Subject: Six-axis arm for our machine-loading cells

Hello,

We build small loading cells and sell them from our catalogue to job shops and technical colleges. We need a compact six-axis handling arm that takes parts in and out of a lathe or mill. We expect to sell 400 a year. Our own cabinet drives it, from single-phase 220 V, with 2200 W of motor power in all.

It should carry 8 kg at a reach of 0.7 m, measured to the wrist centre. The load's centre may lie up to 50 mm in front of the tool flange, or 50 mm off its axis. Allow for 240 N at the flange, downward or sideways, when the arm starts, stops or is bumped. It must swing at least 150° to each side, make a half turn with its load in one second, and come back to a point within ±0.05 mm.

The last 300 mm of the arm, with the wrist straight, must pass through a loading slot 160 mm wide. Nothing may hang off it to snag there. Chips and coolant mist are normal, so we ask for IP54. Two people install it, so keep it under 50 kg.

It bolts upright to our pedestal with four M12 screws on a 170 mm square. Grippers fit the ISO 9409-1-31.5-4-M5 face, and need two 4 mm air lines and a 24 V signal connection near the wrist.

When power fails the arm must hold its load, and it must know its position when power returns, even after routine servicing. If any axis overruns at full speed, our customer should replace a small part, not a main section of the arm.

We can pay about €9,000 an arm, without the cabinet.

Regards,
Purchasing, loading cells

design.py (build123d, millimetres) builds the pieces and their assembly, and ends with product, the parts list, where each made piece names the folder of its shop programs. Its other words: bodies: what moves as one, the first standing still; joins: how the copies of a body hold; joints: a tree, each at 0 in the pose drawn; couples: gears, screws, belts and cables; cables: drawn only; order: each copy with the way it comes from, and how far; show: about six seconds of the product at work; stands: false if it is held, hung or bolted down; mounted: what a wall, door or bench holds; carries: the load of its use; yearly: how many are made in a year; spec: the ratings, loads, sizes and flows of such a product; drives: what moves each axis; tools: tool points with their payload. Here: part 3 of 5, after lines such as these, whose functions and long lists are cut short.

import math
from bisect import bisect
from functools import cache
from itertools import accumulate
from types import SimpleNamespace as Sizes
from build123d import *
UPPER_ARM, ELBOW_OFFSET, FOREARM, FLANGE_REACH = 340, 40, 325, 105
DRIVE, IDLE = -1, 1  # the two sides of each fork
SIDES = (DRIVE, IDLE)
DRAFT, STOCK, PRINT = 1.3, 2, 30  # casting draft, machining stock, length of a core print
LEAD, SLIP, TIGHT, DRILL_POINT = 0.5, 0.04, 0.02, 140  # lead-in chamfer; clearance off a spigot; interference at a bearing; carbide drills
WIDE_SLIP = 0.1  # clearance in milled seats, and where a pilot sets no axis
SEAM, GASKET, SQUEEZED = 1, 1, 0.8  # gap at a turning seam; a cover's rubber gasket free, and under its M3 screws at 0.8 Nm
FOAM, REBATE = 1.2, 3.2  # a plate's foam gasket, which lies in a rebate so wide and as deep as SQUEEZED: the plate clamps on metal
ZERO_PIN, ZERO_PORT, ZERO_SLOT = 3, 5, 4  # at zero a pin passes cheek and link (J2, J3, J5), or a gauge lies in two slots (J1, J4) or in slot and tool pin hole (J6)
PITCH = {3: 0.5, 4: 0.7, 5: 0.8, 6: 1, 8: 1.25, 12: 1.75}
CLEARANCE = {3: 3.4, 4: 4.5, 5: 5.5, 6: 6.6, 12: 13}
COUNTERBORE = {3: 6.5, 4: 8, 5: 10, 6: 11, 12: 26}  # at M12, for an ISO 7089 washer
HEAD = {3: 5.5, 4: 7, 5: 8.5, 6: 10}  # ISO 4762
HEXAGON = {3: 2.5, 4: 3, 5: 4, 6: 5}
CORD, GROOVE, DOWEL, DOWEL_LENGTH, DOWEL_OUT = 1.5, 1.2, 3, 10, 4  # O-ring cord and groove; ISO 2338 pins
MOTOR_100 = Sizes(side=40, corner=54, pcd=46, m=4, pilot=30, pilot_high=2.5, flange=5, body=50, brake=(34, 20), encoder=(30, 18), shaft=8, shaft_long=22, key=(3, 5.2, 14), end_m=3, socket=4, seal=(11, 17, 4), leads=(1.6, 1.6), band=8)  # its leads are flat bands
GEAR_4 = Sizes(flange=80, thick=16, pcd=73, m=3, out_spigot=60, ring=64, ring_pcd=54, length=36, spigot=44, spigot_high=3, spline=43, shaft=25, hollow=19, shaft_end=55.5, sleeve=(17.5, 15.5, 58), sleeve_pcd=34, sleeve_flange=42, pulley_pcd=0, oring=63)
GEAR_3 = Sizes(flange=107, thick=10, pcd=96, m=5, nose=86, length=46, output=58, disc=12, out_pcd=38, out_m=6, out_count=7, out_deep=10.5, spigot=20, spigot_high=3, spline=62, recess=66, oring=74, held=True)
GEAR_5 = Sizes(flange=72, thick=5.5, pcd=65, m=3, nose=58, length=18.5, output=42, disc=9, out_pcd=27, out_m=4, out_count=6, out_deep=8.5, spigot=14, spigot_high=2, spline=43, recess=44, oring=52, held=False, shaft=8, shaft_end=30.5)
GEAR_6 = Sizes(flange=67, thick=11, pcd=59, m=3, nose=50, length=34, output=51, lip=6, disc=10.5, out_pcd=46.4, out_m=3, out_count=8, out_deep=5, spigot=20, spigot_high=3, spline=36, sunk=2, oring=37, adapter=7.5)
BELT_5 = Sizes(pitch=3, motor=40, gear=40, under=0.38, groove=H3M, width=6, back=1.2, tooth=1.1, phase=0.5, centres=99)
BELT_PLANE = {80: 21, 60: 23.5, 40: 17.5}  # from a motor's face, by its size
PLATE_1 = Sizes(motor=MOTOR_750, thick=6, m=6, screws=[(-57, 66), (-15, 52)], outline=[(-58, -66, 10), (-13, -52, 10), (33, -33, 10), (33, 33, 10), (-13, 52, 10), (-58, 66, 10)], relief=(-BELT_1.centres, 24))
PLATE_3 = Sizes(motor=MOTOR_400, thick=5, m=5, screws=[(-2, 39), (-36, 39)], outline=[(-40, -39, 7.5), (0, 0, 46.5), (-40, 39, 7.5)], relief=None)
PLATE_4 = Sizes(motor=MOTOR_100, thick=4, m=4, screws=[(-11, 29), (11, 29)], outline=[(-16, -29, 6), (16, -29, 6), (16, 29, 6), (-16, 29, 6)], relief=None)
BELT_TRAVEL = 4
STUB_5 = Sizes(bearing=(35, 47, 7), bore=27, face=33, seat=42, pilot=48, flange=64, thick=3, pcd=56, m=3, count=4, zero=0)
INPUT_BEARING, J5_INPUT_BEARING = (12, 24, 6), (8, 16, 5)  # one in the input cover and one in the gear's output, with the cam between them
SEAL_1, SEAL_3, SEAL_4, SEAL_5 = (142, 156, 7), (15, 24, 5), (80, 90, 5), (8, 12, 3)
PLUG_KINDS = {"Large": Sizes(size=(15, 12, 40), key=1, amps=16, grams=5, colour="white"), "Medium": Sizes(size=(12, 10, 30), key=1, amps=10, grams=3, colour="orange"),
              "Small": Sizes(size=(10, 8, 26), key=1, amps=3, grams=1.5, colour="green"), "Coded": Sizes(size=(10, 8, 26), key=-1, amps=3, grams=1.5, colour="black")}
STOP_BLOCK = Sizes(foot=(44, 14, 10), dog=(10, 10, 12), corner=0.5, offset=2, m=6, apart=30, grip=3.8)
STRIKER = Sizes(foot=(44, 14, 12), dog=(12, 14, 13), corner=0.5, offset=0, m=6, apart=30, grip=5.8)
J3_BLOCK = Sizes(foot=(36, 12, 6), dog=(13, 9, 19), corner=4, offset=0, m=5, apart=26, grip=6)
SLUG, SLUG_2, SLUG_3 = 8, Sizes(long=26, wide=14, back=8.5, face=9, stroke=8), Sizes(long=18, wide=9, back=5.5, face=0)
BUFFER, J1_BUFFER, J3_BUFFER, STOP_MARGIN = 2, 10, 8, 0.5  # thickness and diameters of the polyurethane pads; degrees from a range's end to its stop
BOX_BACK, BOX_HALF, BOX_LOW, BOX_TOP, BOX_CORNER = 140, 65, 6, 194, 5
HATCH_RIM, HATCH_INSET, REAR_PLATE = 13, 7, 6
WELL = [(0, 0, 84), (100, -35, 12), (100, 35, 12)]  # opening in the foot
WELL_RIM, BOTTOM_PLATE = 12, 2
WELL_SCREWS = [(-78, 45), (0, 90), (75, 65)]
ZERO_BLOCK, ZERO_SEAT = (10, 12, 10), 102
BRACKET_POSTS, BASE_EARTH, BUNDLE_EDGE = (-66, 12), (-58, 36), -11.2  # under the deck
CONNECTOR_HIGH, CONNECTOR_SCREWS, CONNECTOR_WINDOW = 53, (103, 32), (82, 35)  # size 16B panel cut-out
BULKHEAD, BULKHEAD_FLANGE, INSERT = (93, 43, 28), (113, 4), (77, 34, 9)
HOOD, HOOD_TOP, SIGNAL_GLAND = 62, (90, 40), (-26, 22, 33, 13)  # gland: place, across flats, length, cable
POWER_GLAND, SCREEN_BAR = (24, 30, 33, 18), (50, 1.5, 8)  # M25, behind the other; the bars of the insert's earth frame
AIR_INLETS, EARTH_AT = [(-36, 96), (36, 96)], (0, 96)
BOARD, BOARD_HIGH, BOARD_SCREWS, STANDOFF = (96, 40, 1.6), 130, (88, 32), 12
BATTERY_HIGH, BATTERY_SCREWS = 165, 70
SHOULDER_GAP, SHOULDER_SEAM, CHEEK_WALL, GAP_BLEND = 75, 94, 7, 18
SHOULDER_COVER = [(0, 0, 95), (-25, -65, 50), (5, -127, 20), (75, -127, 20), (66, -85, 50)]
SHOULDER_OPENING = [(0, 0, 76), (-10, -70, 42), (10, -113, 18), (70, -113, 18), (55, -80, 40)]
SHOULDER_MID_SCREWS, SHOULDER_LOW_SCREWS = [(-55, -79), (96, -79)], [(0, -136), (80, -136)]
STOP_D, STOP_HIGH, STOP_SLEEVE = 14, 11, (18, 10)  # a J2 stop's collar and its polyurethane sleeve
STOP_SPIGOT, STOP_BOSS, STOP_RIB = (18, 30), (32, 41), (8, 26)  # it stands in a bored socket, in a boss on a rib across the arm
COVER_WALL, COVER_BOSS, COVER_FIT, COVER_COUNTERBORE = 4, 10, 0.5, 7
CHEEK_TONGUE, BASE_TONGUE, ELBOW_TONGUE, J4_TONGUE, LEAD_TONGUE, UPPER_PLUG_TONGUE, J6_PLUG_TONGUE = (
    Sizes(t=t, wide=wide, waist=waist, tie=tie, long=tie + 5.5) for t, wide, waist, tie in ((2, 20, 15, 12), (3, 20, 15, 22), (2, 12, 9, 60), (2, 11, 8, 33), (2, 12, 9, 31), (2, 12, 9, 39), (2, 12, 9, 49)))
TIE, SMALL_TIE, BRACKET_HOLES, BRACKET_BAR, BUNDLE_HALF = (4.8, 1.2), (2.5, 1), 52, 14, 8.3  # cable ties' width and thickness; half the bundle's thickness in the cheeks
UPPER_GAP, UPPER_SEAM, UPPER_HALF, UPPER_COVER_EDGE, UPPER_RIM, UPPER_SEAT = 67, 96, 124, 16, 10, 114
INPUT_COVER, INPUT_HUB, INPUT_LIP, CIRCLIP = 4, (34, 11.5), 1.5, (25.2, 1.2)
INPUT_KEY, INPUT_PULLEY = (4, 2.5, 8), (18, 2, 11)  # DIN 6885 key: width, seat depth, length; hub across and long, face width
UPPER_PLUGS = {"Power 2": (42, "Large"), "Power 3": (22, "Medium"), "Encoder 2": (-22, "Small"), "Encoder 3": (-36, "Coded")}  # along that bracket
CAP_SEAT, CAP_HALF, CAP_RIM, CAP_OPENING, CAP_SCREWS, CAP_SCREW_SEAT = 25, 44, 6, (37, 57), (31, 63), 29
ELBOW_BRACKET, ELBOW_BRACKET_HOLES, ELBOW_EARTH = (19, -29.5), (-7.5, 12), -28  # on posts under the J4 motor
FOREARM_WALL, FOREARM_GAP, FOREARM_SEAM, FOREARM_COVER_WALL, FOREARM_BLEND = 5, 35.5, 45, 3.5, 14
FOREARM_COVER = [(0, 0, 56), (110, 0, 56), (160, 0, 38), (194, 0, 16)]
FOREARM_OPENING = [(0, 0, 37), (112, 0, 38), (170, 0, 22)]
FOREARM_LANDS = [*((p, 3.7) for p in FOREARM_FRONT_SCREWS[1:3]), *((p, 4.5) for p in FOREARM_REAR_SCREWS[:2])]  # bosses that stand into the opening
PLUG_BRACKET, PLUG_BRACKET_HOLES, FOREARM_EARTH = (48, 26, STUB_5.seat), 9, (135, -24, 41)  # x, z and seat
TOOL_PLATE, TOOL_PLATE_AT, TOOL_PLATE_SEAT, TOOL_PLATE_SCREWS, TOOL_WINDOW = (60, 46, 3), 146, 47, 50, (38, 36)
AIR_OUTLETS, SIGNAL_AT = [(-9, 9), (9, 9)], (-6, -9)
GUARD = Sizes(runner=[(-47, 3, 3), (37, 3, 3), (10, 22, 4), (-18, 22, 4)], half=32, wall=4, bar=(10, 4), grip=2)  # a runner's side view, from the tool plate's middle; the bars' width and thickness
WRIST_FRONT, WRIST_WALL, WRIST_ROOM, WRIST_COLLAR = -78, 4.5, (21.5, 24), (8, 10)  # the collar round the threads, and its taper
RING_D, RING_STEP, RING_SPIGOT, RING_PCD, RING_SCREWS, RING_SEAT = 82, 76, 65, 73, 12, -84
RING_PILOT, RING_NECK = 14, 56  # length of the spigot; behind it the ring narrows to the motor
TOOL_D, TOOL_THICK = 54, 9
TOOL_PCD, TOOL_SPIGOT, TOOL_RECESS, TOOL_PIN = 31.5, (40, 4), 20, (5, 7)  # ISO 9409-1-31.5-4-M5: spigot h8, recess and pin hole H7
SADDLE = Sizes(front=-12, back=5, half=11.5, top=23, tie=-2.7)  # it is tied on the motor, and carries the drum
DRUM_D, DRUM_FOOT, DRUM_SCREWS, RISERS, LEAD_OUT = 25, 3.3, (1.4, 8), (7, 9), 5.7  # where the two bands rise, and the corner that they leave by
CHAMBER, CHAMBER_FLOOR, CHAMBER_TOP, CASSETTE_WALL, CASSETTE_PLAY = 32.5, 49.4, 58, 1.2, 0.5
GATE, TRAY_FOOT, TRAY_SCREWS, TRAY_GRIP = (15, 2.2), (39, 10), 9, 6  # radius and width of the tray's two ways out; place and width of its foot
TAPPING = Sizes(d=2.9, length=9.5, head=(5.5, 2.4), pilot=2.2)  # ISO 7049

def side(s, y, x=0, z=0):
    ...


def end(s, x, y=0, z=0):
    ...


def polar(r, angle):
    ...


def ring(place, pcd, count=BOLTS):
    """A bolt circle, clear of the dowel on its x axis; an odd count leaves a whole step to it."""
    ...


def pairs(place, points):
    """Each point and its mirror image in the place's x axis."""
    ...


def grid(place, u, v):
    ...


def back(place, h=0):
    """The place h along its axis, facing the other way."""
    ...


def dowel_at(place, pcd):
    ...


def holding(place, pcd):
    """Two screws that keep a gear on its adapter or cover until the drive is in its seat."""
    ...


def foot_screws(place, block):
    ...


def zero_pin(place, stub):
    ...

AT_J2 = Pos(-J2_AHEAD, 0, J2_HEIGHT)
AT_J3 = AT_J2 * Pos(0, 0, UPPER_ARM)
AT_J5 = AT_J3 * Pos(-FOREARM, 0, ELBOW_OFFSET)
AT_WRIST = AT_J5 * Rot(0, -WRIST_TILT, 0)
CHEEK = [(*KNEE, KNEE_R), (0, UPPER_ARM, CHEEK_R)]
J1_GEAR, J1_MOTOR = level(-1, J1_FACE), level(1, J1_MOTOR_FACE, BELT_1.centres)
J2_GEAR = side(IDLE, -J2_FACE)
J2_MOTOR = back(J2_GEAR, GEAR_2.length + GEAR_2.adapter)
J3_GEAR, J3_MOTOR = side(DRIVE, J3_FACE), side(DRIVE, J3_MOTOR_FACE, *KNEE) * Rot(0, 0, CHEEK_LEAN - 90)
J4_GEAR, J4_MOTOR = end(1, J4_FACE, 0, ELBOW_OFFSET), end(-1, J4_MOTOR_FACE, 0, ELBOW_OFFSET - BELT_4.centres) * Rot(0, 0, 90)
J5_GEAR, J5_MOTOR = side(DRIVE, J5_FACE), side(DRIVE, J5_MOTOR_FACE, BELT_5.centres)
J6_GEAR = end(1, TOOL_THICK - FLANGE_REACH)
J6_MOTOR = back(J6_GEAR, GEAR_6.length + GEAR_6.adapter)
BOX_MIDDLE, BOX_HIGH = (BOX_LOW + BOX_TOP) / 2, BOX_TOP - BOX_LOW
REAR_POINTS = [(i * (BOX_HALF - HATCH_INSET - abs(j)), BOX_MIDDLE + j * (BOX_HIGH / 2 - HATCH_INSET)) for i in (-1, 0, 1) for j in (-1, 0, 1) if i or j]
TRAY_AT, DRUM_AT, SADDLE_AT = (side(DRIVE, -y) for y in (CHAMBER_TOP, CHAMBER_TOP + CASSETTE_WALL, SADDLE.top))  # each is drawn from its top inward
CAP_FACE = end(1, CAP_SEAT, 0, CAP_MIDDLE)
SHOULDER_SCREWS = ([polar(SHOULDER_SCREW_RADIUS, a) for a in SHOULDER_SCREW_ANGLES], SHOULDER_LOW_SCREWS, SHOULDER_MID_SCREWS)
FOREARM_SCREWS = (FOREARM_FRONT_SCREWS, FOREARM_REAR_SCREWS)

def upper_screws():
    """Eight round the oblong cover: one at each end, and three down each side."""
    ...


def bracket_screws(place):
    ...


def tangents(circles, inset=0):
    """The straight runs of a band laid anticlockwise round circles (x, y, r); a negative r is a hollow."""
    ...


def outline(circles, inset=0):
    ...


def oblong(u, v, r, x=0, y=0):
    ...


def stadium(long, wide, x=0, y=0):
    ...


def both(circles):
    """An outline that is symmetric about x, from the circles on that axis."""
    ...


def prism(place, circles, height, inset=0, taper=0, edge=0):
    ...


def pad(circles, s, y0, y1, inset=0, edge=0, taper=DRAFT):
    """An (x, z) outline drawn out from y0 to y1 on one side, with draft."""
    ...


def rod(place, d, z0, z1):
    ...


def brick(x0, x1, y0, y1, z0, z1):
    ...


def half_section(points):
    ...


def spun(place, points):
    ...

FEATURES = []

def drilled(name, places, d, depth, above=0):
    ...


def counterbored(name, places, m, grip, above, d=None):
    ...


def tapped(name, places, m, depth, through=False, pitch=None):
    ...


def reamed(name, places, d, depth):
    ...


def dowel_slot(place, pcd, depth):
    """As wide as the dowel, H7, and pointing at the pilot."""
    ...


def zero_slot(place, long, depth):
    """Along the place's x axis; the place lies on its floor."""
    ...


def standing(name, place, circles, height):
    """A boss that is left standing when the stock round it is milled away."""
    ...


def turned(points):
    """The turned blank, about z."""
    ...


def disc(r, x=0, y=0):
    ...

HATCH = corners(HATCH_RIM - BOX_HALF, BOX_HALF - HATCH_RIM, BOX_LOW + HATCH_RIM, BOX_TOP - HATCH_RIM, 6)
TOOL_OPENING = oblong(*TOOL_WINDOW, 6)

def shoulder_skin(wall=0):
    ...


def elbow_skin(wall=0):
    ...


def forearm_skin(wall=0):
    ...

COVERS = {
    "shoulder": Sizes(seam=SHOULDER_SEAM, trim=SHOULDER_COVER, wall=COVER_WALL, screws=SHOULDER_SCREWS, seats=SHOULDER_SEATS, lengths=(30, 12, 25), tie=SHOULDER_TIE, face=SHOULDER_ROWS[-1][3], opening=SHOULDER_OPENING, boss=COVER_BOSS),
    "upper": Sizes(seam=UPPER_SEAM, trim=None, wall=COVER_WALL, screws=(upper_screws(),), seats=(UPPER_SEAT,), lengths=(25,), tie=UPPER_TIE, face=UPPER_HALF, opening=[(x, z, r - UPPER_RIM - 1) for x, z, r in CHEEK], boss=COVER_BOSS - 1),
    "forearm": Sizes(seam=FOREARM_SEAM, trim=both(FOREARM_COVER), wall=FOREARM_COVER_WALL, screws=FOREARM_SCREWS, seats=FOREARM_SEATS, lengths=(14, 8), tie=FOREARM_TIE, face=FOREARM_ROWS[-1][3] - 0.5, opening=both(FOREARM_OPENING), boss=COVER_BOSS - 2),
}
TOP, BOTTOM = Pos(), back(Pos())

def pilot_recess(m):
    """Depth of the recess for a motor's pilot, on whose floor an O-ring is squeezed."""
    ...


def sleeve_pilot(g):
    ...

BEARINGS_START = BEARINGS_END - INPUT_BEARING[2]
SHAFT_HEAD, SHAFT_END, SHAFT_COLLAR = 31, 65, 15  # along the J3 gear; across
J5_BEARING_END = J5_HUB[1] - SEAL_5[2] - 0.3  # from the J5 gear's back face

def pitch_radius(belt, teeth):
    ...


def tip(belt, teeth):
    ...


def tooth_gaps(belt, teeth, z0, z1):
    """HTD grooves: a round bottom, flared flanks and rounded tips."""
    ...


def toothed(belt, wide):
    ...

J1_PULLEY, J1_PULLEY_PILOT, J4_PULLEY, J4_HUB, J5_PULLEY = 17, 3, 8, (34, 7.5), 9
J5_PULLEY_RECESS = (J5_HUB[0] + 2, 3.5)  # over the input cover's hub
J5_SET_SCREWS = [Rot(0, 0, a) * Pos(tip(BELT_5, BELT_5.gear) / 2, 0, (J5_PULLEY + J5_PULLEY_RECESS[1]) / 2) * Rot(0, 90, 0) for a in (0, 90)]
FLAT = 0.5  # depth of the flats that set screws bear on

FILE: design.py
def make_j5_gear_pulley():
    d, (recess, deep) = tip(BELT_5, BELT_5.gear), J5_PULLEY_RECESS
    with BuildPart() as part:
        turned([(recess, 0, 0.3), (d, 0), (d, J5_PULLEY), (GEAR_5.shaft, J5_PULLEY, 0.3), (GEAR_5.shaft, deep, 0.3), (recess, deep)])
        tapped("set screws", J5_SET_SCREWS, 3, (d - GEAR_5.shaft) / 2, through=True)
        toothed(BELT_5, J5_PULLEY)
    return part.part


RING_RIM = WRIST_FRONT + FLANGE_REACH - TOOL_THICK  # the wrist's front, along the J6 gear


def make_j6_adapter_ring():
    """In the J6 gear's frame. Its neck is scalloped for the gear's screws."""
    g, m = GEAR_6, MOTOR_100
    front, seat, rim, rear = J6_SEAT, RING_SEAT + FLANGE_REACH - TOOL_THICK, RING_RIM, g.length + g.adapter
    with BuildPart() as part:
        turned([(g.nose, front, LEAD), (RING_STEP, front, LEAD), (RING_STEP, seat), (RING_D, seat, 0.3), (RING_D, rim, 0.8), (RING_SPIGOT - WIDE_SLIP, rim), (RING_SPIGOT - WIDE_SLIP, rim + RING_PILOT, LEAD),
                (RING_NECK, rim + RING_PILOT), (RING_NECK, rear, LEAD), (m.pilot, rear, LEAD), (m.pilot, rear - pilot_recess(m)), (m.shaft + 9, rear - pilot_recess(m)), (m.shaft + 9, g.length + 0.2), (g.nose, g.length + 0.2)])
        counterbored("gear screws", ring(Pos(0, 0, rim + RING_PILOT), g.pcd), g.m, rim + RING_PILOT - front, rear - rim - RING_PILOT, 6)
        tapped("motor", ring(Pos(0, 0, rear), m.pcd, 4), m.m, g.adapter, through=True)
        counterbored("ring screws", ring(back(TOP, seat), RING_PCD, RING_SCREWS), 3, rim - seat, seat - front)
        zero_slot(back(TOP, front + 2) * Rot(0, 0, -90) * Pos(RING_STEP / 2 + 1, 0), 10, 2)
    return part.part


TOOL_GRIP, TOOL_COUNTERBORE = 2, 6  # the counterbores lie between the spigot and the rim


def make_tool_flange():
    g, face, spigot, step = GEAR_6, back(TOP, -TOOL_THICK), TOOL_SPIGOT[0] - SLIP / 2, TOOL_THICK - TOOL_SPIGOT[1]
    with BuildPart() as part:
        turned([(TOOL_RECESS, -TOOL_THICK, LEAD), (spigot, -TOOL_THICK, LEAD), (spigot, -step), (TOOL_D, -step, 0.3), (TOOL_D, 0, 0.3), (TOOL_RECESS, 0, LEAD)])
        counterbored("gear screws", ring(back(TOP, -TOOL_GRIP), g.out_pcd, g.out_count), g.out_m, TOOL_GRIP, step - TOOL_GRIP, TOOL_COUNTERBORE)
        tapped("tool", ring(face, TOOL_PCD, 4), 5, TOOL_THICK, through=True)
        reamed("tool pin", dowel_at(face * Rot(0, 0, 90), TOOL_PCD), *TOOL_PIN)
        dowel_slot(TOP, g.out_pcd, step + LEAD)
    return part.part


STOP_GRIP, ZERO_GRIP = 6, 6.5


def make_stop_collar():
    (d, long), recess = STOP_SPIGOT, HEAD[5] + LEAD
    with BuildPart() as part:
        turned([(CLEARANCE[5], -long), (d - SLIP, -long, LEAD), (d - SLIP, 0), (STOP_D - SLIP, 0), (STOP_D - SLIP, STOP_HIGH, LEAD), (recess, STOP_HIGH), (recess, STOP_GRIP), (CLEARANCE[5], STOP_GRIP)])
    return part.part


def make_stop_sleeve():
    with BuildPart() as part:
        with BuildSketch():
            Circle(STOP_SLEEVE[0] / 2)
            Circle(STOP_D / 2, mode=Mode.SUBTRACT)
        extrude(amount=STOP_SLEEVE[1])
    return part.part


def stop_block(b):
    (long, wide, thick), (*plan, high) = b.foot, b.dog
    with BuildPart() as part:
        standing("dog", TOP, oblong(*plan, b.corner, 0, b.offset), high)
        standing("foot", Pos(0, 0, -thick), stadium(long, wide), thick)
        if b.grip < thick:
            counterbored("screws", foot_screws(Pos(0, 0, b.grip - thick), b), b.m, b.grip, thick - b.grip)
        else:
            drilled("screws", foot_screws(TOP, b), CLEARANCE[b.m], thick + LEAD)
    return part.part


def make_stop_block():
    return stop_block(STOP_BLOCK)


def make_stop_striker():
    return stop_block(STRIKER)


def make_j3_stop_block():
    return stop_block(J3_BLOCK)


def buffer(d):
    with BuildPart() as part:
        with BuildSketch():
            Circle(d / 2)
        extrude(amount=BUFFER)
    return part.part

def make_j1_buffer():
    return buffer(J1_BUFFER)


def make_j3_buffer():
    return buffer(J3_BUFFER)


def make_zero_block():
    long, wide, high = ZERO_BLOCK
    with BuildPart() as part:
        Box(wide, high, long, align=(Align.CENTER, Align.CENTER, Align.MIN))
        counterbored("screw", [Pos(0, 0, ZERO_GRIP)], 3, ZERO_GRIP, long - ZERO_GRIP, 6)
        zero_slot(side(DRIVE, high / 2 - 1, 0, long / 2) * Rot(0, 0, 90), long + 8, 1)
    return part.part


# ================================================================ Sheet pieces, flat on z = 0
def holes(points, d):
    with Locations(*points):
        Circle(d / 2, mode=Mode.SUBTRACT)


def flat_points(places):
    return [(p.position.X, p.position.Y) for p in places]


def sheet(sketch, thick):
    extrude(sketch, thick)
    FEATURES.append(Sizes(name="blank", kind="sheet", face=sketch.face(), thick=thick))


def slug(s):
    """About the centre of its round back; it is struck from +x."""
    with BuildPart() as part:
        with BuildSketch() as blank:
            Circle(s.back)
            Rectangle(s.long - s.back + s.face / 2, s.wide, align=(Align.MIN, Align.CENTER))
            Rectangle(2 * s.long, s.wide, mode=Mode.INTERSECT)
            if s.face:
                holes([(s.long - s.back + s.face, 0)], 2 * s.face)
        sheet(blank.sketch, SLUG)
    return part.part


def make_j2_slug():
    return slug(SLUG_2)


def make_j3_slug():
    return slug(SLUG_3)


def motor_plate(p):
    with BuildPart() as part:
        with BuildSketch() as blank:
            add(outline(p.outline))
            Circle(p.motor.pilot / 2 + 0.1, mode=Mode.SUBTRACT)
            with Locations(*pairs(TOP, p.screws)):
                SlotCenterToCenter(BELT_TRAVEL, CLEARANCE[p.m], mode=Mode.SUBTRACT)
            if p.relief:
                holes([(p.relief[0], 0)], 2 * p.relief[1])
        sheet(blank.sketch, p.thick)
        tapped("motor", ring(Pos(0, 0, p.thick), p.motor.pcd, 4), p.motor.m, p.thick, through=True)
    return part.part


def make_j1_motor_plate():
    return motor_plate(PLATE_1)


def make_j3_motor_plate():
    return motor_plate(PLATE_3)


def make_wrist_motor_plate():
    return motor_plate(PLATE_4)


AIR_THREAD, SIGNAL_THREAD, STANDOFF_D, EARTH_STUD = 8, 12, 4.2, (4, 12)
STANDOFF_POINTS = flat_points(grid(Pos(0, BOARD_HIGH), *BOARD_SCREWS)) + [(k * BATTERY_SCREWS / 2, BATTERY_HIGH) for k in (-1, 1)]


def make_rear_plate():
    face = Pos(0, 0, REAR_PLATE)
    with BuildPart() as part:
        with BuildSketch() as blank:
            add(outline(oblong(2 * BOX_HALF - 1, BOX_HIGH - 1, BOX_CORNER, 0, BOX_MIDDLE)))
            add(outline(oblong(*CONNECTOR_WINDOW, 2, 0, CONNECTOR_HIGH)), mode=Mode.SUBTRACT)
            holes(REAR_POINTS, CLEARANCE[4])
            holes(AIR_INLETS, AIR_THREAD + 0.3)
        sheet(blank.sketch, REAR_PLATE)
        tapped("connector", grid(face * Pos(0, CONNECTOR_HIGH), *CONNECTOR_SCREWS), 4, REAR_PLATE, through=True)
        drilled("standoffs", [face * Pos(*p) for p in STANDOFF_POINTS], STANDOFF_D, REAR_PLATE + LEAD)
        drilled("earth stud", [face * Pos(*EARTH_AT)], EARTH_STUD[0], REAR_PLATE + LEAD)
    return part.part


def make_bottom_plate():
    with BuildPart() as part:
        with BuildSketch() as blank:
            add(outline(WELL, -WELL_RIM))
            holes(flat_points(pairs(TOP, WELL_SCREWS)), CLEARANCE[4])
        sheet(blank.sketch, BOTTOM_PLATE)
    return part.part


def make_tool_plate():
    long, wide, thick = TOOL_PLATE
    with BuildPart() as part:
        with BuildSketch() as blank:
            RectangleRounded(long, wide, 8)
            holes([(k * TOOL_PLATE_SCREWS / 2, 0) for k in (-1, 1)], CLEARANCE[3])
            holes(AIR_OUTLETS, AIR_THREAD + 0.3)
            holes([SIGNAL_AT], SIGNAL_THREAD + 0.3)
        sheet(blank.sketch, thick)
    return part.part


def tongue(g, root):
    """Along +x, from root to its end, with a waist where the tie lies."""
    with BuildSketch() as strip:
        with Locations((root, 0)):
            Rectangle(g.long - root, g.wide, align=(Align.MIN, Align.CENTER))
        with Locations(*((g.tie, s * (g.waist + g.wide) / 2) for s in SIDES)):
            Rectangle(TIE[0] + 0.4, g.wide, mode=Mode.SUBTRACT)
        fillet(strip.vertices().group_by(Axis.X)[-1], 1)
    return strip.sketch


def cheek_bracket(plugs=()):
    """A bar on two screws, with a tongue for the bundle, and one for a plug at each of these places along it."""
    g = CHEEK_TONGUE
    with BuildPart() as part:
        with BuildSketch() as blank:
            add(outline([(pick((s * BRACKET_HOLES / 2, *plugs)), 0, BRACKET_BAR / 2) for s, pick in ((-1, min), (1, max))]))
            add([Rot(0, 0, 90) * tongue(g, 0), *(Pos(x, 0) * Rot(0, 0, 90) * tongue(UPPER_PLUG_TONGUE, 0) for x in plugs)])
            holes(flat_points(bracket_screws(TOP)), CLEARANCE[3])
        sheet(blank.sketch, g.t)
    return part.part


def make_cheek_bracket():
    return cheek_bracket()


def make_upper_bracket():
    return cheek_bracket([x for x, _ in UPPER_PLUGS.values()])


def make_plug_bracket():
    g = LEAD_TONGUE
    with BuildPart() as part:
        with BuildSketch() as blank:
            Circle(g.wide / 2)
            add([tongue(g, 0), tongue(J6_PLUG_TONGUE, g.long - 2)])
            holes([(0, 0), (PLUG_BRACKET_HOLES, 0)], CLEARANCE[3])
        sheet(blank.sketch, g.t)
    return part.part


def angle_bracket(g, foot, points, m):
    """A foot on z = 0, and a tongue bent up from it at a radius of one thickness; the bundle lies against x = 0."""
    with BuildPart() as part:
        with BuildSketch() as flat:
            add(foot)
            with Locations((-2 * g.t, 0)):
                Rectangle(2 * g.t, g.wide, align=(Align.MAX, Align.CENTER))
            holes(points, CLEARANCE[m])
        extrude(flat.sketch, g.t)
        revolve(part.faces().filter_by(Axis.X).sort_by_distance((-2 * g.t, 0, g.t / 2))[0], Axis((-2 * g.t, 0, 2 * g.t), (0, -1, 0)), 90)
        extrude(Plane((0, 0, 0), (0, 0, 1), (-1, 0, 0)) * tongue(g, 2 * g.t), g.t, dir=(-1, 0, 0))
    FEATURES.append(Sizes(name="blank", kind="angle", foot=flat.sketch, tongue=g))
    return part.part


def make_base_bracket():
    (x, y), g = BRACKET_POSTS, BASE_TONGUE
    x -= BUNDLE_EDGE
    return angle_bracket(g, outline([(x, y, 6), (x, -y, 6), (-3 * g.t - g.wide / 2, 0, g.wide / 2 + 1)]), [(x, y), (x, -y)], 4)


def make_elbow_bracket():
    (x, y), g = ELBOW_BRACKET_HOLES, ELBOW_TONGUE
    return angle_bracket(g, outline([(x, y, 3.4), (x - 3.5, y - 1, 3.4), (x - 3.5, 1 - y, 3.4), (x, -y, 3.4)]), [(x, y), (x, -y)], 3)


J4_BUNDLE = 7  # radius of what passes the J4 sleeve


def make_forearm_bracket():
    u, v = polar(GEAR_4.sleeve_pcd / 2, 135)
    x = u + J4_BUNDLE
    return angle_bracket(J4_TONGUE, outline([(x, v, 3.8), (J4_BUNDLE - GEAR_4.sleeve_pcd / 2, 0, 4), (x, -v, 3.8), (J4_BUNDLE, 0, -12.5)]), [(x, v), (x, -v)], 3)


def gasket(rim, opening, points, m=3, lands=()):
    with BuildPart() as part:
        with BuildSketch() as blank:
            add(rim)
            add(outline(opening) - [outline(disc(r, *p)) for p, r in lands] if lands else outline(opening), mode=Mode.SUBTRACT)
            holes(points, CLEARANCE[m])
        sheet(blank.sketch, GASKET)
    return part.part


def rim_of(solid, place, trim):
    """A skin's section at a seam, within a cover's outline, laid flat."""
    face = (place.inverse() * (solid & (place * outline(trim, 2 * COVER_FIT)))).face()
    return face if face.normal_at().Z > 0 else -face


def make_shoulder_gasket():
    return gasket(rim_of(shoulder_skin(COVER_FIT), side(DRIVE, SHOULDER_SEAM), SHOULDER_COVER), SHOULDER_OPENING, sum(SHOULDER_SCREWS, []), lands=[(p, 6) for p in SHOULDER_MID_SCREWS])


def make_upper_gasket():
    return gasket(outline(CHEEK, UPPER_SEAM * math.tan(math.radians(DRAFT)) + COVER_FIT), COVERS["upper"].opening, upper_screws())


def make_forearm_gasket():
    return gasket(rim_of(forearm_skin(COVER_FIT), side(DRIVE, FOREARM_SEAM), both(FOREARM_COVER)), both(FOREARM_OPENING), sum(FOREARM_SCREWS, []), lands=FOREARM_LANDS)


def make_cap_gasket():
    return gasket(rim_of(elbow_skin(COVER_FIT), CAP_FACE, oblong(2 * CAP_HALF, 200, 12)), oblong(2 * CAP_OPENING[0], 2 * CAP_OPENING[1], 8), flat_points(grid(TOP, 2 * CAP_SCREWS[0], 2 * CAP_SCREWS[1])))


def foam_frame(opening):
    with BuildPart() as part:
        with BuildSketch() as blank:
            add(outline(opening, 0.2 - REBATE))
            add(outline(opening), mode=Mode.SUBTRACT)
        sheet(blank.sketch, FOAM)
    return part.part


def make_rear_gasket():
    return foam_frame(HATCH)


def make_bottom_gasket():
    return foam_frame(WELL)


def make_tool_gasket():
    return foam_frame(TOOL_OPENING)


def make_encoder_board():
    with BuildPart() as part:
        with BuildSketch():
            Rectangle(*BOARD[:2])
            holes(flat_points(grid(TOP, *BOARD_SCREWS)), 3.2)
        extrude(amount=BOARD[2])
    return part.part


# ================================================================ Lead cassette, sintered in nylon
BAND = MOTOR_100.leads[0]
OUTER_TURN = CHAMBER - 0.75 * BAND


def gate(z):
    """A band's way out of the chamber, to its bracket at z: where it leaves the wall, and the centre of its bend."""
    angle = math.degrees(math.asin((z - GATE[0]) / (OUTER_TURN + GATE[0])))
    return angle, Vector(*polar(OUTER_TURN + GATE[0], angle))


def make_lead_tray():
    (x, wide), z, floor = TRAY_FOOT, PLUG_BRACKET[1], CHAMBER_TOP - CHAMBER_FLOOR
    under, foot = CHAMBER_TOP - STUB_5.seat - STUB_5.thick, CHAMBER_TOP - STUB_5.seat
    screw_points = [(x, k * TRAY_SCREWS) for k in (-1, 1)]
    with BuildPart() as part:
        add(prism(TOP, [(0, 0, CHAMBER + 1.5), (x, -z, wide / 2), (x, z, wide / 2)], under))
        add(prism(TOP, [(*p, wide / 2) for p in screw_points], foot))
        with BuildSketch() as chamber:
            Circle(CHAMBER)
            for angle, centre in (gate(k * z) for k in (-1, 1)):
                bend = Edge.make_tangent_arc(polar(OUTER_TURN, angle), polar(1, angle + 90), centre + (0, GATE[0]))
                add(SlotArc(Wire([bend, Edge.make_line(bend @ 1, bend @ 1 + (x, 0))]), GATE[1], mode=Mode.PRIVATE))
            offset(amount=LEAD)
            offset(amount=-LEAD)  # rounds the tip beside each gate
        extrude(chamber.sketch, floor, mode=Mode.SUBTRACT)
        add([rod(TOP, DRUM_D + 2 * CASSETTE_PLAY, 0, under), *(rod(p, ZERO_PORT + 1, 0, under) for p in zero_pin(TOP, STUB_5))], mode=Mode.SUBTRACT)
        add([rod(p, COUNTERBORE[STUB_5.m], floor + CASSETTE_WALL, under) for p in ring(TOP, STUB_5.pcd, STUB_5.count)], mode=Mode.SUBTRACT)
        add([rod(Pos(*p), d, 0, deep) for p in screw_points for d, deep in ((CLEARANCE[3], foot), (COUNTERBORE[3], foot - TRAY_GRIP))], mode=Mode.SUBTRACT)
    return part.part


def make_lead_drum():
    """Its lid shuts the chamber. The bands are laid into its slot from the side, and are folded once under the lid."""
    long, (inner, outer) = CHAMBER_TOP + CASSETTE_WALL - SADDLE.top, RISERS
    wall, half = inner - BAND / 2, MOTOR_100.band / 2 + 1
    with BuildPart() as part:
        with BuildSketch() as core:
            Circle(DRUM_D / 2)
            with Locations((wall, -half)):
                Rectangle(outer + 1 - wall, DRUM_D, align=Align.MIN, mode=Mode.SUBTRACT)
            with Locations((wall, half)):
                Rectangle(DRUM_D, DRUM_D, align=Align.MIN, mode=Mode.SUBTRACT)
            fillet(core.vertices().sort_by(Axis.Y)[-1], LEAD_OUT)
        extrude(core.sketch, long)
        add(rod(TOP, 2 * (CHAMBER - CASSETTE_PLAY), 0, CASSETTE_WALL))
        add([rod(p, ZERO_PORT + 1, 0, CASSETTE_WALL) for p in zero_pin(TOP, STUB_5)], mode=Mode.SUBTRACT)
        add([rod(p, d, 0, deep) for p in pairs(TOP, [DRUM_SCREWS]) for d, deep in ((CLEARANCE[3], long), (TAPPING.head[0] + 0.5, long - DRUM_FOOT))], mode=Mode.SUBTRACT)
    return part.part


SADDLE_GROOVE = SMALL_TIE[1] + 0.2


def make_drum_saddle():
    """It sits astride the stator, and against its back on the brake; the power band runs through under it."""
    m, s, motor_at = MOTOR_100, SADDLE, SADDLE_AT.inverse() * J6_MOTOR
    body, brake, _ = motor_ends(m)
    with BuildPart() as part:
        add(brick(s.front, s.back, -s.half, s.half, 0, s.half))
        add([motor_at * Solid.extrude(stator_frame(m).face(), (0, 0, -m.body)), rod(motor_at, m.brake[0], body, brake)], mode=Mode.SUBTRACT)
        add(motor_at * brick(0, m.side / 2, -m.band / 2 - 1.2, m.band / 2 + 1.2, body, brake), mode=Mode.SUBTRACT)
        add(brick(s.tie - SMALL_TIE[0] / 2 - 0.2, s.tie + SMALL_TIE[0] / 2 + 0.2, -s.half, s.half, 0, SADDLE_GROOVE), mode=Mode.SUBTRACT)
        add([rod(p, TAPPING.pilot, 0, s.half) for p in pairs(TOP, [DRUM_SCREWS])], mode=Mode.SUBTRACT)
    return part.part


def make_outlet_guard():
    """Sintered too: two runners beside the air and signal outlets, on bars that the tool plate's screws hold."""
    g, (wide, thick) = GUARD, GUARD.bar
    middles = [k * TOOL_PLATE_SCREWS / 2 for k in (-1, 1)]
    with BuildPart() as part:
        add([pad(g.runner, s, g.half - g.wall, g.half, taper=0) for s in SIDES])
        add([brick(x - wide / 2, x + wide / 2, 1 - g.half, g.half - 1, 0, thick) for x in middles])
        add([rod(Pos(x, 0), d, low, thick) for x in middles for d, low in ((CLEARANCE[3], 0), (COUNTERBORE[3], g.grip))], mode=Mode.SUBTRACT)
    return part.part


# ================================================================ Bought parts
def thread(place, m, depth, male=False, pitch=None):
    return {"male": male, "d": m, "pitch": pitch or PITCH[m], "from": [round(v, 3) for v in place.position], "to": [round(v, 3) for v in (place * Pos(0, 0, -depth)).position]}


def threads(places, m, depth):
    return [thread(p, m, depth) for p in places]


def thread_holes(listed):
    add([Solid.make_cylinder(t["d"] / 2, (Vector(t["to"]) - Vector(t["from"])).length, Plane(t["from"], z_dir=Vector(t["to"]) - Vector(t["from"]))) for t in listed], mode=Mode.SUBTRACT)


def spin(points):
    revolve(half_section(points), Axis.Z)


def hex_socket(flats, z, depth):
    with BuildSketch(Plane.XY.offset(z)) as socket:
        RegularPolygon(flats / 2, 6, major_radius=False)
    extrude(socket.sketch, -depth, mode=Mode.SUBTRACT)


@cache
def make_screw(m, length, standard="ISO4762"):
    head = [(HEAD[m], 0), (HEAD[m], m, m / 10), (0, m)] if standard == "ISO4762" else [(1.9 * m, 0), (1.9 * m, 0.08 * m), (1.6 * m, 0.3 * m), (0.8 * m, 0.55 * m), (0, 0.55 * m)]
    with BuildPart() as part:
        spin([(0, -length), (m, -length, 0.12 * m), (m, 0), *head])
        hex_socket(HEXAGON[m] - (standard != "ISO4762") / 2, head[-1][1], 0.55 * head[-1][1])
    return part.part


def make_tapping_screw():
    d, length, (head, high) = TAPPING.d, TAPPING.length, TAPPING.head
    with BuildPart() as part:
        spin([(0, -length), (0.2 * d, -length), (d, 0.8 * d - length), (d, 0), (head, 0), (head, high, 1), (0, high)])
        add([Rot(0, 0, a) * brick(-d / 2, d / 2, -0.3, 0.3, high / 2, high) for a in (0, 90)], mode=Mode.SUBTRACT)
    return part.part


@cache
def make_set_screw(m, length):
    with BuildPart() as part:
        spin([(0, -length), (m, -length, 0.12 * m), (m, 0), (0, 0)])
        hex_socket(m / 2, 0, 0.6 * m)
    return part.part


@cache
def make_ring(inside, outside, thick):
    with BuildPart() as part:
        spin([(inside, 0), (outside, 0), (outside, thick), (inside, thick)])
    return part.part


def make_dowel(d=DOWEL, length=DOWEL_LENGTH):
    with BuildPart() as part:
        spin([(0, 0), (d, 0, d / 10), (d, length, d / 10), (0, length)])
    return part.part


def make_key():
    with BuildPart() as part:
        extrude(outline(stadium(INPUT_KEY[2], INPUT_KEY[0])), INPUT_KEY[0])
    return part.part


def make_oring(bore, cord=CORD):
    with BuildPart() as part:
        Torus((bore + cord) / 2, cord / 2)
    return part.part


def oring_groove(bore, z, way):
    """In a face at z, cut toward way."""
    add(spun(TOP, [(bore - 0.2, z), (bore + 4, z), (bore + 4, z + way * GROOVE), (bore - 0.2, z + way * GROOVE)]), mode=Mode.SUBTRACT)


def make_lip_seal(shaft, outside, width):
    heel, mid = outside - (outside - shaft) * 0.3, shaft + (outside - shaft) * 0.3
    with BuildPart() as part:
        spin([(outside, 0), (outside, width, 0.4), (heel, width), (heel, 1.4), (mid, 1.4), (mid, width - 0.5), (shaft - 0.3, width - 1.5), (shaft + 1, 0)])
    return part.part


def make_bearing_ring(size, inner):
    bore, outside, width = size
    land, race, seal = (bore + (outside - bore) * k for k in (0.32, 0.6, 0.7))
    groove = lambda gap: [(land + gap, width - 0.3 * bool(gap)), (land + gap, 0.75 * width + gap), (race + gap, width / 2), (land + gap, 0.25 * width - gap), (land + gap, 0.3 * bool(gap))]
    with BuildPart() as part:
        spin([(bore, 0, 0.3), (bore, width, 0.3), *groove(0)] if inner else [(seal, 0.3), (seal, 0), (outside, 0, 0.3), (outside, width, 0.3), (seal, width), (seal, width - 0.3), *groove(0.08)])
    return part.part


# ---- Servo motors: z = 0 is the face, the shaft points along +z, the sockets along +x
def motor_ends(m):
    """z of the body's, the brake's and the encoder's back."""
    return list(accumulate((-m.body, -m.brake[1], -m.encoder[1])))


def socket_mouths(m):
    """Where the power-and-brake lead and the encoder lead plug in."""
    body, brake, _ = motor_ends(m)
    return Vector(m.brake[0] / 2 + m.socket, 0, (body + brake) / 2), Vector(m.encoder[0] / 2 + m.socket, 0, brake - 5)


def socket(m, mouth):
    add(brick(mouth.X - m.socket - 1.5, mouth.X, -m.side / 8, m.side / 8, mouth.Z - 4.5, mouth.Z + 4.5))


OUTLET = 3  # length of the moulded outlet of a flying lead


def lead_outlets(m):
    """Where the flying leads come out, lying on the motor: power toward the back, the encoder's toward the face."""
    body, _, last = motor_ends(m)
    return Vector((m.brake[0] + m.leads[0]) / 2, 0, body - OUTLET), Vector((m.encoder[0] + m.leads[1]) / 2, 0, last + 2 + OUTLET)


def outlet(m, k):
    mouth, half, wide = lead_outlets(m)[k], m.leads[k] / 2 + 1, (m.band or m.leads[k]) / 2 + 1
    add(brick(mouth.X - half - 1, mouth.X + half, -wide, wide, mouth.Z, mouth.Z + (OUTLET, -OUTLET)[k]))


def stator_frame(m):
    with BuildSketch() as frame:
        Rectangle(m.side, m.side)
        Rectangle(m.pcd - HEAD[m.m] - 1, m.pcd - HEAD[m.m] - 1, rotation=45, mode=Mode.INTERSECT)
    return frame.sketch


def make_stator(m, sealed=False):
    journal, room = m.shaft + 3.1, 0.55 * m.side + 1
    with BuildPart() as part:
        with BuildSketch() as flange:
            Rectangle(m.side, m.side)
            Circle(m.corner / 2, mode=Mode.INTERSECT)
            holes(flat_points(ring(TOP, m.pcd, 4)), CLEARANCE[m.m])
        extrude(flange.sketch, -m.flange)
        extrude(stator_frame(m), -m.body)
        spin([(0, 0), (m.pilot - SLIP, 0), (m.pilot - SLIP, m.pilot_high, 0.3), (0, m.pilot_high)])
        add(spun(TOP, [(0, m.pilot_high), (journal, m.pilot_high), (journal, -10), (room, -10), (room, 8 - m.body), (journal, 8 - m.body), (journal, -m.body), (0, -m.body)]), mode=Mode.SUBTRACT)
        if sealed:
            add(rod(TOP, m.seal[1], m.pilot_high - m.seal[2], m.pilot_high), mode=Mode.SUBTRACT)
    return part.part


def rotor_threads(m):
    return threads([Pos(0, 0, m.shaft_long)], m.end_m, 3 * m.end_m)


def make_rotor(m):
    (body, brake, _), journal, drum, (wide, high, long) = motor_ends(m), m.shaft + 3, 0.55 * m.side, m.key
    with BuildPart() as part:
        spin([(0, brake - 9), (m.encoder[0] - 10, brake - 9), (m.encoder[0] - 10, brake - 7), (journal, brake - 7), (journal, body - 7), (m.brake[0] - 10, body - 7), (m.brake[0] - 10, body - 4), (journal, body - 4),
              (journal, body + 8.1), (drum, body + 8.1), (drum, -10.1), (journal, -10.1), (journal, m.pilot_high), (m.shaft - SLIP / 2, m.pilot_high), (m.shaft - SLIP / 2, m.shaft_long, LEAD), (0, m.shaft_long)])
        add(prism(Pos(m.shaft / 2 - 2, 0, m.shaft_long - 2 - long / 2) * Rot(0, 90, 0), stadium(long, wide), high - m.shaft / 2 + 2))
        thread_holes(rotor_threads(m))
    return part.part


def make_brake(m, leads=False):
    (body, brake, _), d = motor_ends(m), m.brake[0]
    with BuildPart() as part:
        spin([(d - 8, body), (d, body), (d, brake, 1), (m.shaft + 4, brake), (m.shaft + 4, body - 7.3), (d - 8, body - 7.3)])
        outlet(m, 0) if leads else socket(m, socket_mouths(m)[0])
    return part.part


def make_encoder(m, leads=False):
    (_, brake, last), d = motor_ends(m), m.encoder[0]
    with BuildPart() as part:
        spin([(d - 5, brake), (d, brake), (d, last, 2), (0, last), (0, brake - 10), (d - 5, brake - 10)])
        outlet(m, 1) if leads else socket(m, socket_mouths(m)[1])
    return part.part


def keyed_bore(m, z0, z1):
    add([rod(TOP, m.shaft, z0, z1), brick(0, m.key[1] + 0.3, -m.key[0] / 2 - 0.01, m.key[0] / 2 + 0.01, z0, z1)], mode=Mode.SUBTRACT)


def pulley_set_screw(m):
    """Size, and the place of its top: square to the key, its tip on the shaft."""
    size = (3, 6) if m is MOTOR_100 else (4, 12)
    return size, Pos(0, m.shaft / 2 - SLIP / 4 + size[1], BELT_PLANE[m.side]) * Rot(-90, 0, 0)


def pulley_threads(m, belt):
    (size, length), place = pulley_set_screw(m)
    out = pitch_radius(belt, belt.motor) - m.shaft / 2
    return threads([place * Pos(0, 0, out - length)], size, out + 0.6)


def make_motor_pulley(m, belt):
    mid, half, d = BELT_PLANE[m.side], belt.width / 2 + 0.7, tip(belt, belt.motor)
    with BuildPart() as part:
        spin([(0, mid - half - 0.8), (d + 5, mid - half - 0.8), (d + 5, mid - half), (d, mid - half), (d, mid + half), (d + 5, mid + half), (d + 5, mid + half + 0.8), (0, mid + half + 0.8)])
        add(tooth_gaps(belt, belt.motor, mid - half, mid + half), mode=Mode.SUBTRACT)
        keyed_bore(m, 0, m.shaft_long + 1)
        thread_holes(pulley_threads(m, belt))
    return part.part


def make_belt(belt):
    """About z = 0, from the motor's pulley to the gear's; the teeth that lie in the pulleys are left out."""
    wheels = [(0, 0, tip(belt, belt.motor) / 2), (-belt.centres, 0, tip(belt, belt.gear) / 2)]
    with BuildPart() as part:
        with BuildSketch() as band:
            add(outline(wheels, -belt.back))
            add(outline(wheels), mode=Mode.SUBTRACT)
            teeth = []
            for a, b in tangents(wheels):
                run, count = (b - a).normalized(), int(((b - a).length - 5.4 * belt.pitch) / belt.pitch) + 1
                inward = Vector(-run.Y, run.X)
                for at in ((a + b) / 2 + run * belt.pitch * (k - (count - 1) / 2) for k in range(count)):
                    teeth.append(Face(Wire.make_polygon([at + run * belt.pitch * u + inward * v for u, v in ((-0.27, -0.1), (0.27, -0.1), (0.18, belt.tooth), (-0.18, belt.tooth))])))
            add(teeth)
        extrude(band.sketch, belt.width / 2, both=True)
    return part.part


# ---- Strain-wave gears: case with circular spline, output with flexspline, wave generator; teeth and rollers are undrawn
def race(d, z, gap=0):
    """The crossed-roller bearing's track, going up."""
    return [(d + gap, z - 2 - gap), (d + 4 + gap, z), (d + gap, z + 2 + gap)]


def hollow_threads(g):
    """Of the output, the case and the input."""
    return (threads(ring(back(TOP, -g.spigot_high), g.sleeve_pcd, 4), 3, 7), threads(ring(Pos(0, 0, g.length), g.ring_pcd), g.m, 2.6 * g.m),
            threads(ring(Pos(0, 0, g.shaft_end), g.pulley_pcd, 4), 3, 7) if g.pulley_pcd else [])


def dowel_hole(pcd):
    add(rod(dowel_at(TOP, pcd)[0], DOWEL, -1, DOWEL_LENGTH - DOWEL_OUT), mode=Mode.SUBTRACT)


def make_hollow_output(g):
    web = 0.35 * g.thick
    with BuildPart() as part:
        spin([(g.shaft + 0.1, 0), (sleeve_pilot(g), 0), (sleeve_pilot(g), -g.spigot_high, 0.3), (g.out_spigot - SLIP, -g.spigot_high, LEAD), (g.out_spigot - SLIP, 0), (g.flange, 0, LEAD), (g.flange, g.thick, LEAD), (g.ring + 0.1, g.thick), *race(g.ring, 0.7 * g.thick, 0.1)[::-1],
              (g.ring + 0.1, web), (g.spline, web), (g.spline, g.length - 7), (g.spline - 1.6, g.length - 7), (g.spline - 1.6, web), (g.shaft + 0.1, web)])
        add([rod(p, CLEARANCE[g.m], -1, g.thick + 1) for p in ring(TOP, g.pcd)], mode=Mode.SUBTRACT)
        oring_groove(g.oring, 0, 1)
        dowel_hole(g.pcd)
        thread_holes(hollow_threads(g)[0])
    return part.part


def make_hollow_case(g):
    web = 0.35 * g.thick + 0.3
    with BuildPart() as part:
        spin([(g.spline + 0.3, web), (g.ring, web), *race(g.ring, 0.7 * g.thick), (g.ring, g.length, LEAD), (g.spigot - SLIP, g.length), (g.spigot - SLIP, g.length + g.spigot_high, LEAD),
              (g.shaft + 0.1, g.length + g.spigot_high), (g.shaft + 0.1, g.length - 6), (g.spline + 0.3, g.length - 6)])
        thread_holes(hollow_threads(g)[1])
    return part.part


def shaft_flats(d, z0, z1):
    add([Rot(0, 0, a) * brick(d / 2 - FLAT, d, -d, d, z0, z1) for a in (0, 90)], mode=Mode.SUBTRACT)


def make_hollow_input(g):
    web, shaft = 0.35 * g.thick + 0.1, g.shaft - SLIP / 2
    with BuildPart() as part:
        spin([(g.hollow, 0.5), (shaft, 0.5), (shaft, web), (g.shaft + 5, web), (g.shaft + 5, g.length - 7 - g.spline / 6), (g.spline - 1.9, g.length - 7 - g.spline / 6), (g.spline - 1.9, g.length - 6.1),
              (shaft, g.length - 6.1), (shaft, g.shaft_end, 0.3), (g.hollow, g.shaft_end)])
        thread_holes(hollow_threads(g)[2]) if g.pulley_pcd else shaft_flats(g.shaft, g.length + 4.5, g.length + 11)
    return part.part


def cup_threads(g):
    return threads(ring(BOTTOM, g.out_pcd, g.out_count), g.out_m, g.out_deep)


def holding_threads(g):
    return threads(holding(Pos(0, 0, g.length), g.pcd), 3, 7.5) if g.held else []


def pilot_seat(g, bearing, play=0):
    """The steps in an output that take the input shaft's inner bearing, by its outer ring; with play, that ring floats."""
    _, outside, width = bearing
    return (outside, g.disc - width - play), (outside - 3, g.disc - width - 1)


def output_rim(g, gap=0):
    """From the output's face to the foot of the cup, by way of the rollers' track; at J6 that lies behind the lip which holds the threads."""
    if g is GEAR_6:
        return [(g.output + gap, g.lip + 2 * gap), (g.spline + gap, g.lip + 2 * gap), *race(g.spline, g.lip + 2.5, gap)]
    return [*race(g.output, g.disc / 2 + 0.5, gap), (g.output + gap, g.disc - 1 - 2 * gap), (g.spline + gap, g.disc - 1 - 2 * gap)]


def make_cup_output(g, *steps):
    """steps: (diameter, z) of a room in the middle, for a bearing or for the screw that holds the wave generator."""
    floors = [g.disc, *(z for _, z in steps)]
    middle = [corner for (d, z), above in zip(steps, floors) for corner in ((d, above), (d, z))] + [(0, floors[-1])]
    with BuildPart() as part:
        spin([(0, -g.spigot_high), (g.spigot - SLIP, -g.spigot_high, 0.3), (g.spigot - SLIP, 0), (g.output, 0, 0.3), *output_rim(g), (g.spline, g.length - 3), (g.spline - 1.6, g.length - 3), (g.spline - 1.6, g.disc), *middle])
        dowel_hole(g.out_pcd)
        thread_holes(cup_threads(g))
    return part.part


def make_cup_case(g):
    seat = g.length - g.thick
    with BuildPart() as part:
        spin([(g.output + 0.1, 1), (g.nose - SLIP, 1, LEAD), (g.nose - SLIP, seat), (g.flange - SLIP, seat, LEAD), (g.flange - SLIP, g.length, LEAD), (g.recess, g.length), (g.recess, g.length - 2.8),
              (g.spline + 0.1, g.length - 2.8), *output_rim(g, 0.1)[::-1]])
        add([rod(p, CLEARANCE[g.m], seat - 1, g.length + 1) for p in ring(TOP, g.pcd)], mode=Mode.SUBTRACT)
        oring_groove(g.oring, g.length, -1)
        if g.held:
            thread_holes(holding_threads(g))
            add(rod(dowel_at(TOP, g.pcd)[0], DOWEL, seat - 1, seat + DOWEL_LENGTH - DOWEL_OUT), mode=Mode.SUBTRACT)
    return part.part


J6_SEAT = GEAR_6.thick - GEAR_6.sunk
J6_CASE_THREADS = threads(ring(Pos(0, 0, J6_SEAT), GEAR_6.pcd), GEAR_6.m, 8)


def make_j6_case():
    """Its O-ring lies on a ledge inside the circle of the motor's screws."""
    g = GEAR_6
    ledge, floor = g.oring + 2 * CORD + 0.4, g.length + 0.2 - GROOVE
    with BuildPart() as part:
        spin([(TOOL_D + 0.6, -g.sunk), (g.flange, -g.sunk, 1), (g.flange, J6_SEAT), (g.nose - SLIP, J6_SEAT), (g.nose - SLIP, g.length, LEAD), (ledge, g.length), (ledge, floor), (g.spline + 0.1, floor),
              *output_rim(g, 0.1)[::-1], (g.output + 0.1, 0.3), (TOOL_D + 0.6, 0.3)])
        thread_holes(J6_CASE_THREADS)
    return part.part


def shaft_tip(g, m):
    """Along the gear, where a motor on its adapter ends."""
    return g.length + g.adapter - m.shaft_long


def make_direct_cam(g, m):
    tip_at, cam, hub = shaft_tip(g, m), g.spline - 1.9, 1.6 * m.shaft + 1
    with BuildPart() as part:
        spin([(CLEARANCE[m.end_m], tip_at - m.end_m / 2), (hub, tip_at - m.end_m / 2), (hub, g.length - 4 - g.spline / 6), (cam, g.length - 4 - g.spline / 6), (cam, g.length - 4), (CLEARANCE[m.end_m], g.length - 4)])
        keyed_bore(m, tip_at, g.length)
    return part.part


def make_j3_cam():
    g, bore, last = GEAR_3, INPUT_BEARING[0] + SLIP, GEAR_3.length + BEARINGS_START
    with BuildPart() as part:
        spin([(bore, SHAFT_HEAD), (bore + 8, SHAFT_HEAD), (bore + 8, SHAFT_HEAD + 2), (g.spline - 1.9, SHAFT_HEAD + 2), (g.spline - 1.9, g.length - 3.5), (SEAL_3[0], g.length - 3.5), (SEAL_3[0], last, 0.3), (bore, last)])
        add(brick(0, bore / 2 + 1.8, -INPUT_KEY[0] / 2, INPUT_KEY[0] / 2, SHAFT_HEAD, g.length - 4.5), mode=Mode.SUBTRACT)
    return part.part


def make_j5_cam():
    g, width = GEAR_5, J5_INPUT_BEARING[2]
    journal, shaft, collar, cam, tail, last = g.shaft + TIGHT / 4, g.shaft - SLIP / 2, g.shaft + 2, g.spline - 1.9, g.disc - width, g.length + J5_BEARING_END - width - 0.1
    with BuildPart() as part:
        spin([(0, tail), (journal, tail, 0.3), (journal, g.disc), (collar, g.disc), (collar, g.disc + 0.5), (cam, g.disc + 0.5), (cam, g.length - 3), (collar, g.length - 3), (collar, last),
              (journal, last), (journal, last + width), (shaft, last + width + LEAD), (shaft, g.shaft_end, 0.3), (0, g.shaft_end)])
        shaft_flats(g.shaft, g.shaft_end - J5_PULLEY + J5_PULLEY_RECESS[1] + 0.5, g.shaft_end - 0.5)
    return part.part


def make_circlip():
    outside, thick = CIRCLIP
    with BuildPart() as part:
        with BuildSketch():
            Circle(outside / 2)
            holes([(0.6, 0)], outside - 3.6)
            Rectangle(outside, 5, align=(Align.MIN, Align.CENTER), mode=Mode.SUBTRACT)
        extrude(amount=thick)
    return part.part


# ---- Fittings: z = 0 is the outer face of their plate
def hexagon(flats, z0, z1):
    with BuildSketch(Plane.XY.offset(z0)) as six:
        RegularPolygon(flats / 2, 6, major_radius=False)
    extrude(six.sketch, z1 - z0)

def make_bulkhead():
    (long, wide, high), (flange, thick) = BULKHEAD, BULKHEAD_FLANGE
    with BuildPart() as part:
        add(prism(TOP, oblong(flange, wide, 4), thick))
        add(prism(TOP, oblong(long, wide, 4), high))
        add(prism(Pos(0, 0, -INSERT[2]), oblong(*INSERT[:2], 2), high + INSERT[2] + 6))
        add(prism(Pos(0, 0, thick), oblong(INSERT[0] - 6, INSERT[1] - 6, 2), high + 6), mode=Mode.SUBTRACT)
        add([rod(p, CLEARANCE[4], 0, thick) for p in grid(TOP, *CONNECTOR_SCREWS)], mode=Mode.SUBTRACT)
        add([rod(side(s, 0, k * long / 4, high - 10), 5, wide / 2 - 1, wide / 2 + 4) for s in SIDES for k in (-1, 1)])
        add([brick(-SCREEN_BAR[0] / 2, SCREEN_BAR[0] / 2, s * INSERT[1] / 2, s * (INSERT[1] / 2 - SCREEN_BAR[1]), -INSERT[2], -INSERT[2] - SCREEN_BAR[2]) for s in SIDES])
    return part.part


def make_lever():
    """A stirrup that turns on two pins of the bulkhead and hooks over two of the hood."""
    long, wide, high = BULKHEAD
    cheek = [(long / 4, high - 10, 6), (long / 2 + 8, high - 2, 5), (long / 2 + 8, high + 9, 5), (long / 4, high + 8, 6)]
    with BuildPart() as part:
        add([pad(cheek, s, wide / 2 + 0.3, wide / 2 + 3.3, taper=0) for s in SIDES])
        add(brick(long / 2 + 9.5, long / 2 + 12, -wide / 2 - 1, wide / 2 + 1, high - 3, high + 10))
        add([rod(side(s, 0, long / 4, z), 5.1, 0, wide) for s in SIDES for z in (high - 10, high + 8)], mode=Mode.SUBTRACT)
    return part.part


def make_hood():
    long, wide, high = BULKHEAD
    shell = lambda wall: Solid.make_loft([(Pos(0, 0, z) * outline(oblong(u, v, 6), wall)).outer_wire() for z, u, v in ((high, long, wide), (high + 16, long, wide), (high + HOOD - wall, *HOOD_TOP))], ruled=True)
    with BuildPart() as part:
        add(shell(0))
        add([rod(side(s, 0, k * long / 4, high + 8), 5, wide / 2 - 1, wide / 2 + 4) for s in SIDES for k in (-1, 1)])
        add(shell(2.5), mode=Mode.SUBTRACT)
        for x, flats, reach, cable in (SIGNAL_GLAND, POWER_GLAND):
            gland = Pos(x, 0, high + HOOD)
            add(spun(gland, [(0, 0), (flats, 0), (flats, 7), (flats - 2, 7), (flats - 2, reach - 7), (cable + 2, reach), (0, reach)]))
            add([gland * Pos(0, 0, z) * Solid.extrude(Face(Wire.make_polygon([polar(flats / math.sqrt(3), a) for a in range(0, 360, 60)])), (0, 0, h)) for z, h in ((7, 4), (reach - 18, 10))])
            add(rod(gland, cable, -8, reach), mode=Mode.SUBTRACT)
    return part.part


FITTING_TAIL, TUBE = 11, 4


def make_air_fitting():
    with BuildPart() as part:
        spin([(0, -FITTING_TAIL), (AIR_THREAD, -FITTING_TAIL, LEAD), (AIR_THREAD, 0), (10, 0), (10, 9, LEAD), (7, 9), (7, 10), (10, 10), (10, 11.5, LEAD), (0, 11.5)])
        hexagon(12, 0, 4)
        add(rod(TOP, TUBE, -FITTING_TAIL, 12), mode=Mode.SUBTRACT)
    return part.part


def make_signal_socket():
    with BuildPart() as part:
        spin([(0, -FITTING_TAIL), (SIGNAL_THREAD, -FITTING_TAIL, LEAD), (SIGNAL_THREAD, 0), (18, 0), (18, 2), (16, 2), (16, 3), (20, 3, LEAD), (20, 10, 1), (0, 10)])
    return part.part


AIR_NUT, SIGNAL_NUT, EARTH_NUT = (AIR_THREAD, 13, 4), (SIGNAL_THREAD, 15, 3), (EARTH_STUD[0], 7, 3.2, 5)  # thread, across flats, height; with its nylon collar


def make_nut(m, flats, high, collar=0):
    with BuildPart() as part:
        hexagon(flats, 0, high)
        if collar:
            spin([(0, high), (flats - 0.4, high), (flats - 0.4, collar, LEAD), (0, collar)])
        Hole(m / 2)
    return part.part


STANDOFF_THREAD = thread(Pos(0, 0, STANDOFF), 3, 6)


def make_standoff():
    """Blind, so that the plate stays tight; its flush hexagon head is drawn as a collar 0.1 over the hole."""
    with BuildPart() as part:
        spin([(0, 0), (STANDOFF_D + 0.1, 0), (STANDOFF_D + 0.1, 2), (STANDOFF_D, 2), (STANDOFF_D, STANDOFF), (0, STANDOFF)])
        thread_holes([STANDOFF_THREAD])
    return part.part


def make_earth_stud():
    d, long = EARTH_STUD
    with BuildPart() as part:
        spin([(0, 0), (d, 0), (d, long, 0.12 * d), (0, long)])
    return part.part


CELL, HOLDER_FLOOR = (14.3, 50.3), 2


def make_cell():
    d, long = CELL
    with BuildPart() as part:
        spin([(0, 0), (d, 0, 0.4), (d, long - 1.2, 0.4), (5.1, long - 1.2), (5.1, long), (0, long)])
    return part.part


CELL_AT = Pos(-CELL[1] / 2, 0, HOLDER_FLOOR + CELL[0] / 2) * Rot(0, 90, 0)


def make_cell_holder():
    d, long = CELL
    with BuildPart() as part:
        add(prism(TOP, oblong(BATTERY_SCREWS + 8, d + 3, 3), HOLDER_FLOOR))
        add([brick(k * long / 2, k * (long / 2 + 3), -d / 2 - 1.5, d / 2 + 1.5, 0, d) for k in (-1, 1)] + [brick(-10, 10, -d / 2 - 1.2, d / 2 + 1.2, 0, HOLDER_FLOOR + 0.74 * d)])
        add([rod(CELL_AT * Pos(-0.15, 0), d + 0.3, 0, long)] + [rod(Pos(k * BATTERY_SCREWS / 2, 0), CLEARANCE[3], 0, HOLDER_FLOOR) for k in (-1, 1)], mode=Mode.SUBTRACT)
    return part.part


SOCKET_END, SOCKET_MOUTH, PLUG_END = -0.25, 0.35, 0.75  # along a plug pair from its tie, in its lengths


def make_plug_half(kind, male):
    """Along z, lying on y = 0. One cut corner keys the nose, and a latch lies over the socket."""
    (wide, high, long), key = PLUG_KINDS[kind].size, PLUG_KINDS[kind].key
    x, mouth = wide / 2 - 1, SOCKET_MOUTH * long
    nose = Solid.extrude(Face(Wire.make_polygon([(key * u, v, mouth) for u, v in ((-x, 1), (x, 1), (x, high - 3), (x - 2, high - 1), (-x, high - 1))])), (0, 0, -long / 4))
    with BuildPart() as part:
        add(brick(-wide / 2, wide / 2, 0, high, mouth, (PLUG_END if male else SOCKET_END) * long))
        add(nose, mode=Mode.ADD if male else Mode.SUBTRACT)
        if male:
            add(brick(-1.5, 1.5, high, high + 1.5, mouth - long / 8, mouth + long / 4))
    return part.part


LUG = (0.8, 16)


def make_earth_lug():
    thick, long = LUG
    with BuildPart() as part:
        add([rod(TOP, 8, 0, thick), brick(0, long / 2, -2, 2, 0, thick), rod(end(1, long / 2 - 1, 0, 2), 4, 0, long / 2 + 1)])
        add(rod(TOP, 4.3, 0, thick), mode=Mode.SUBTRACT)
    return part.part


# ================================================================ Where everything sits, in the product's frame
G1, G2, G3, G4, G5, G6 = J1_GEAR, AT_J2 * J2_GEAR, AT_J3 * J3_GEAR, AT_J3 * J4_GEAR, AT_J5 * J5_GEAR, AT_WRIST * J6_GEAR
M1, M2, M3, M4, M5, M6 = J1_MOTOR, AT_J2 * J2_MOTOR, AT_J2 * J3_MOTOR, AT_J3 * J4_MOTOR, AT_J5 * J5_MOTOR, AT_WRIST * J6_MOTOR
G5_OUTPUT = AT_WRIST * J5_GEAR
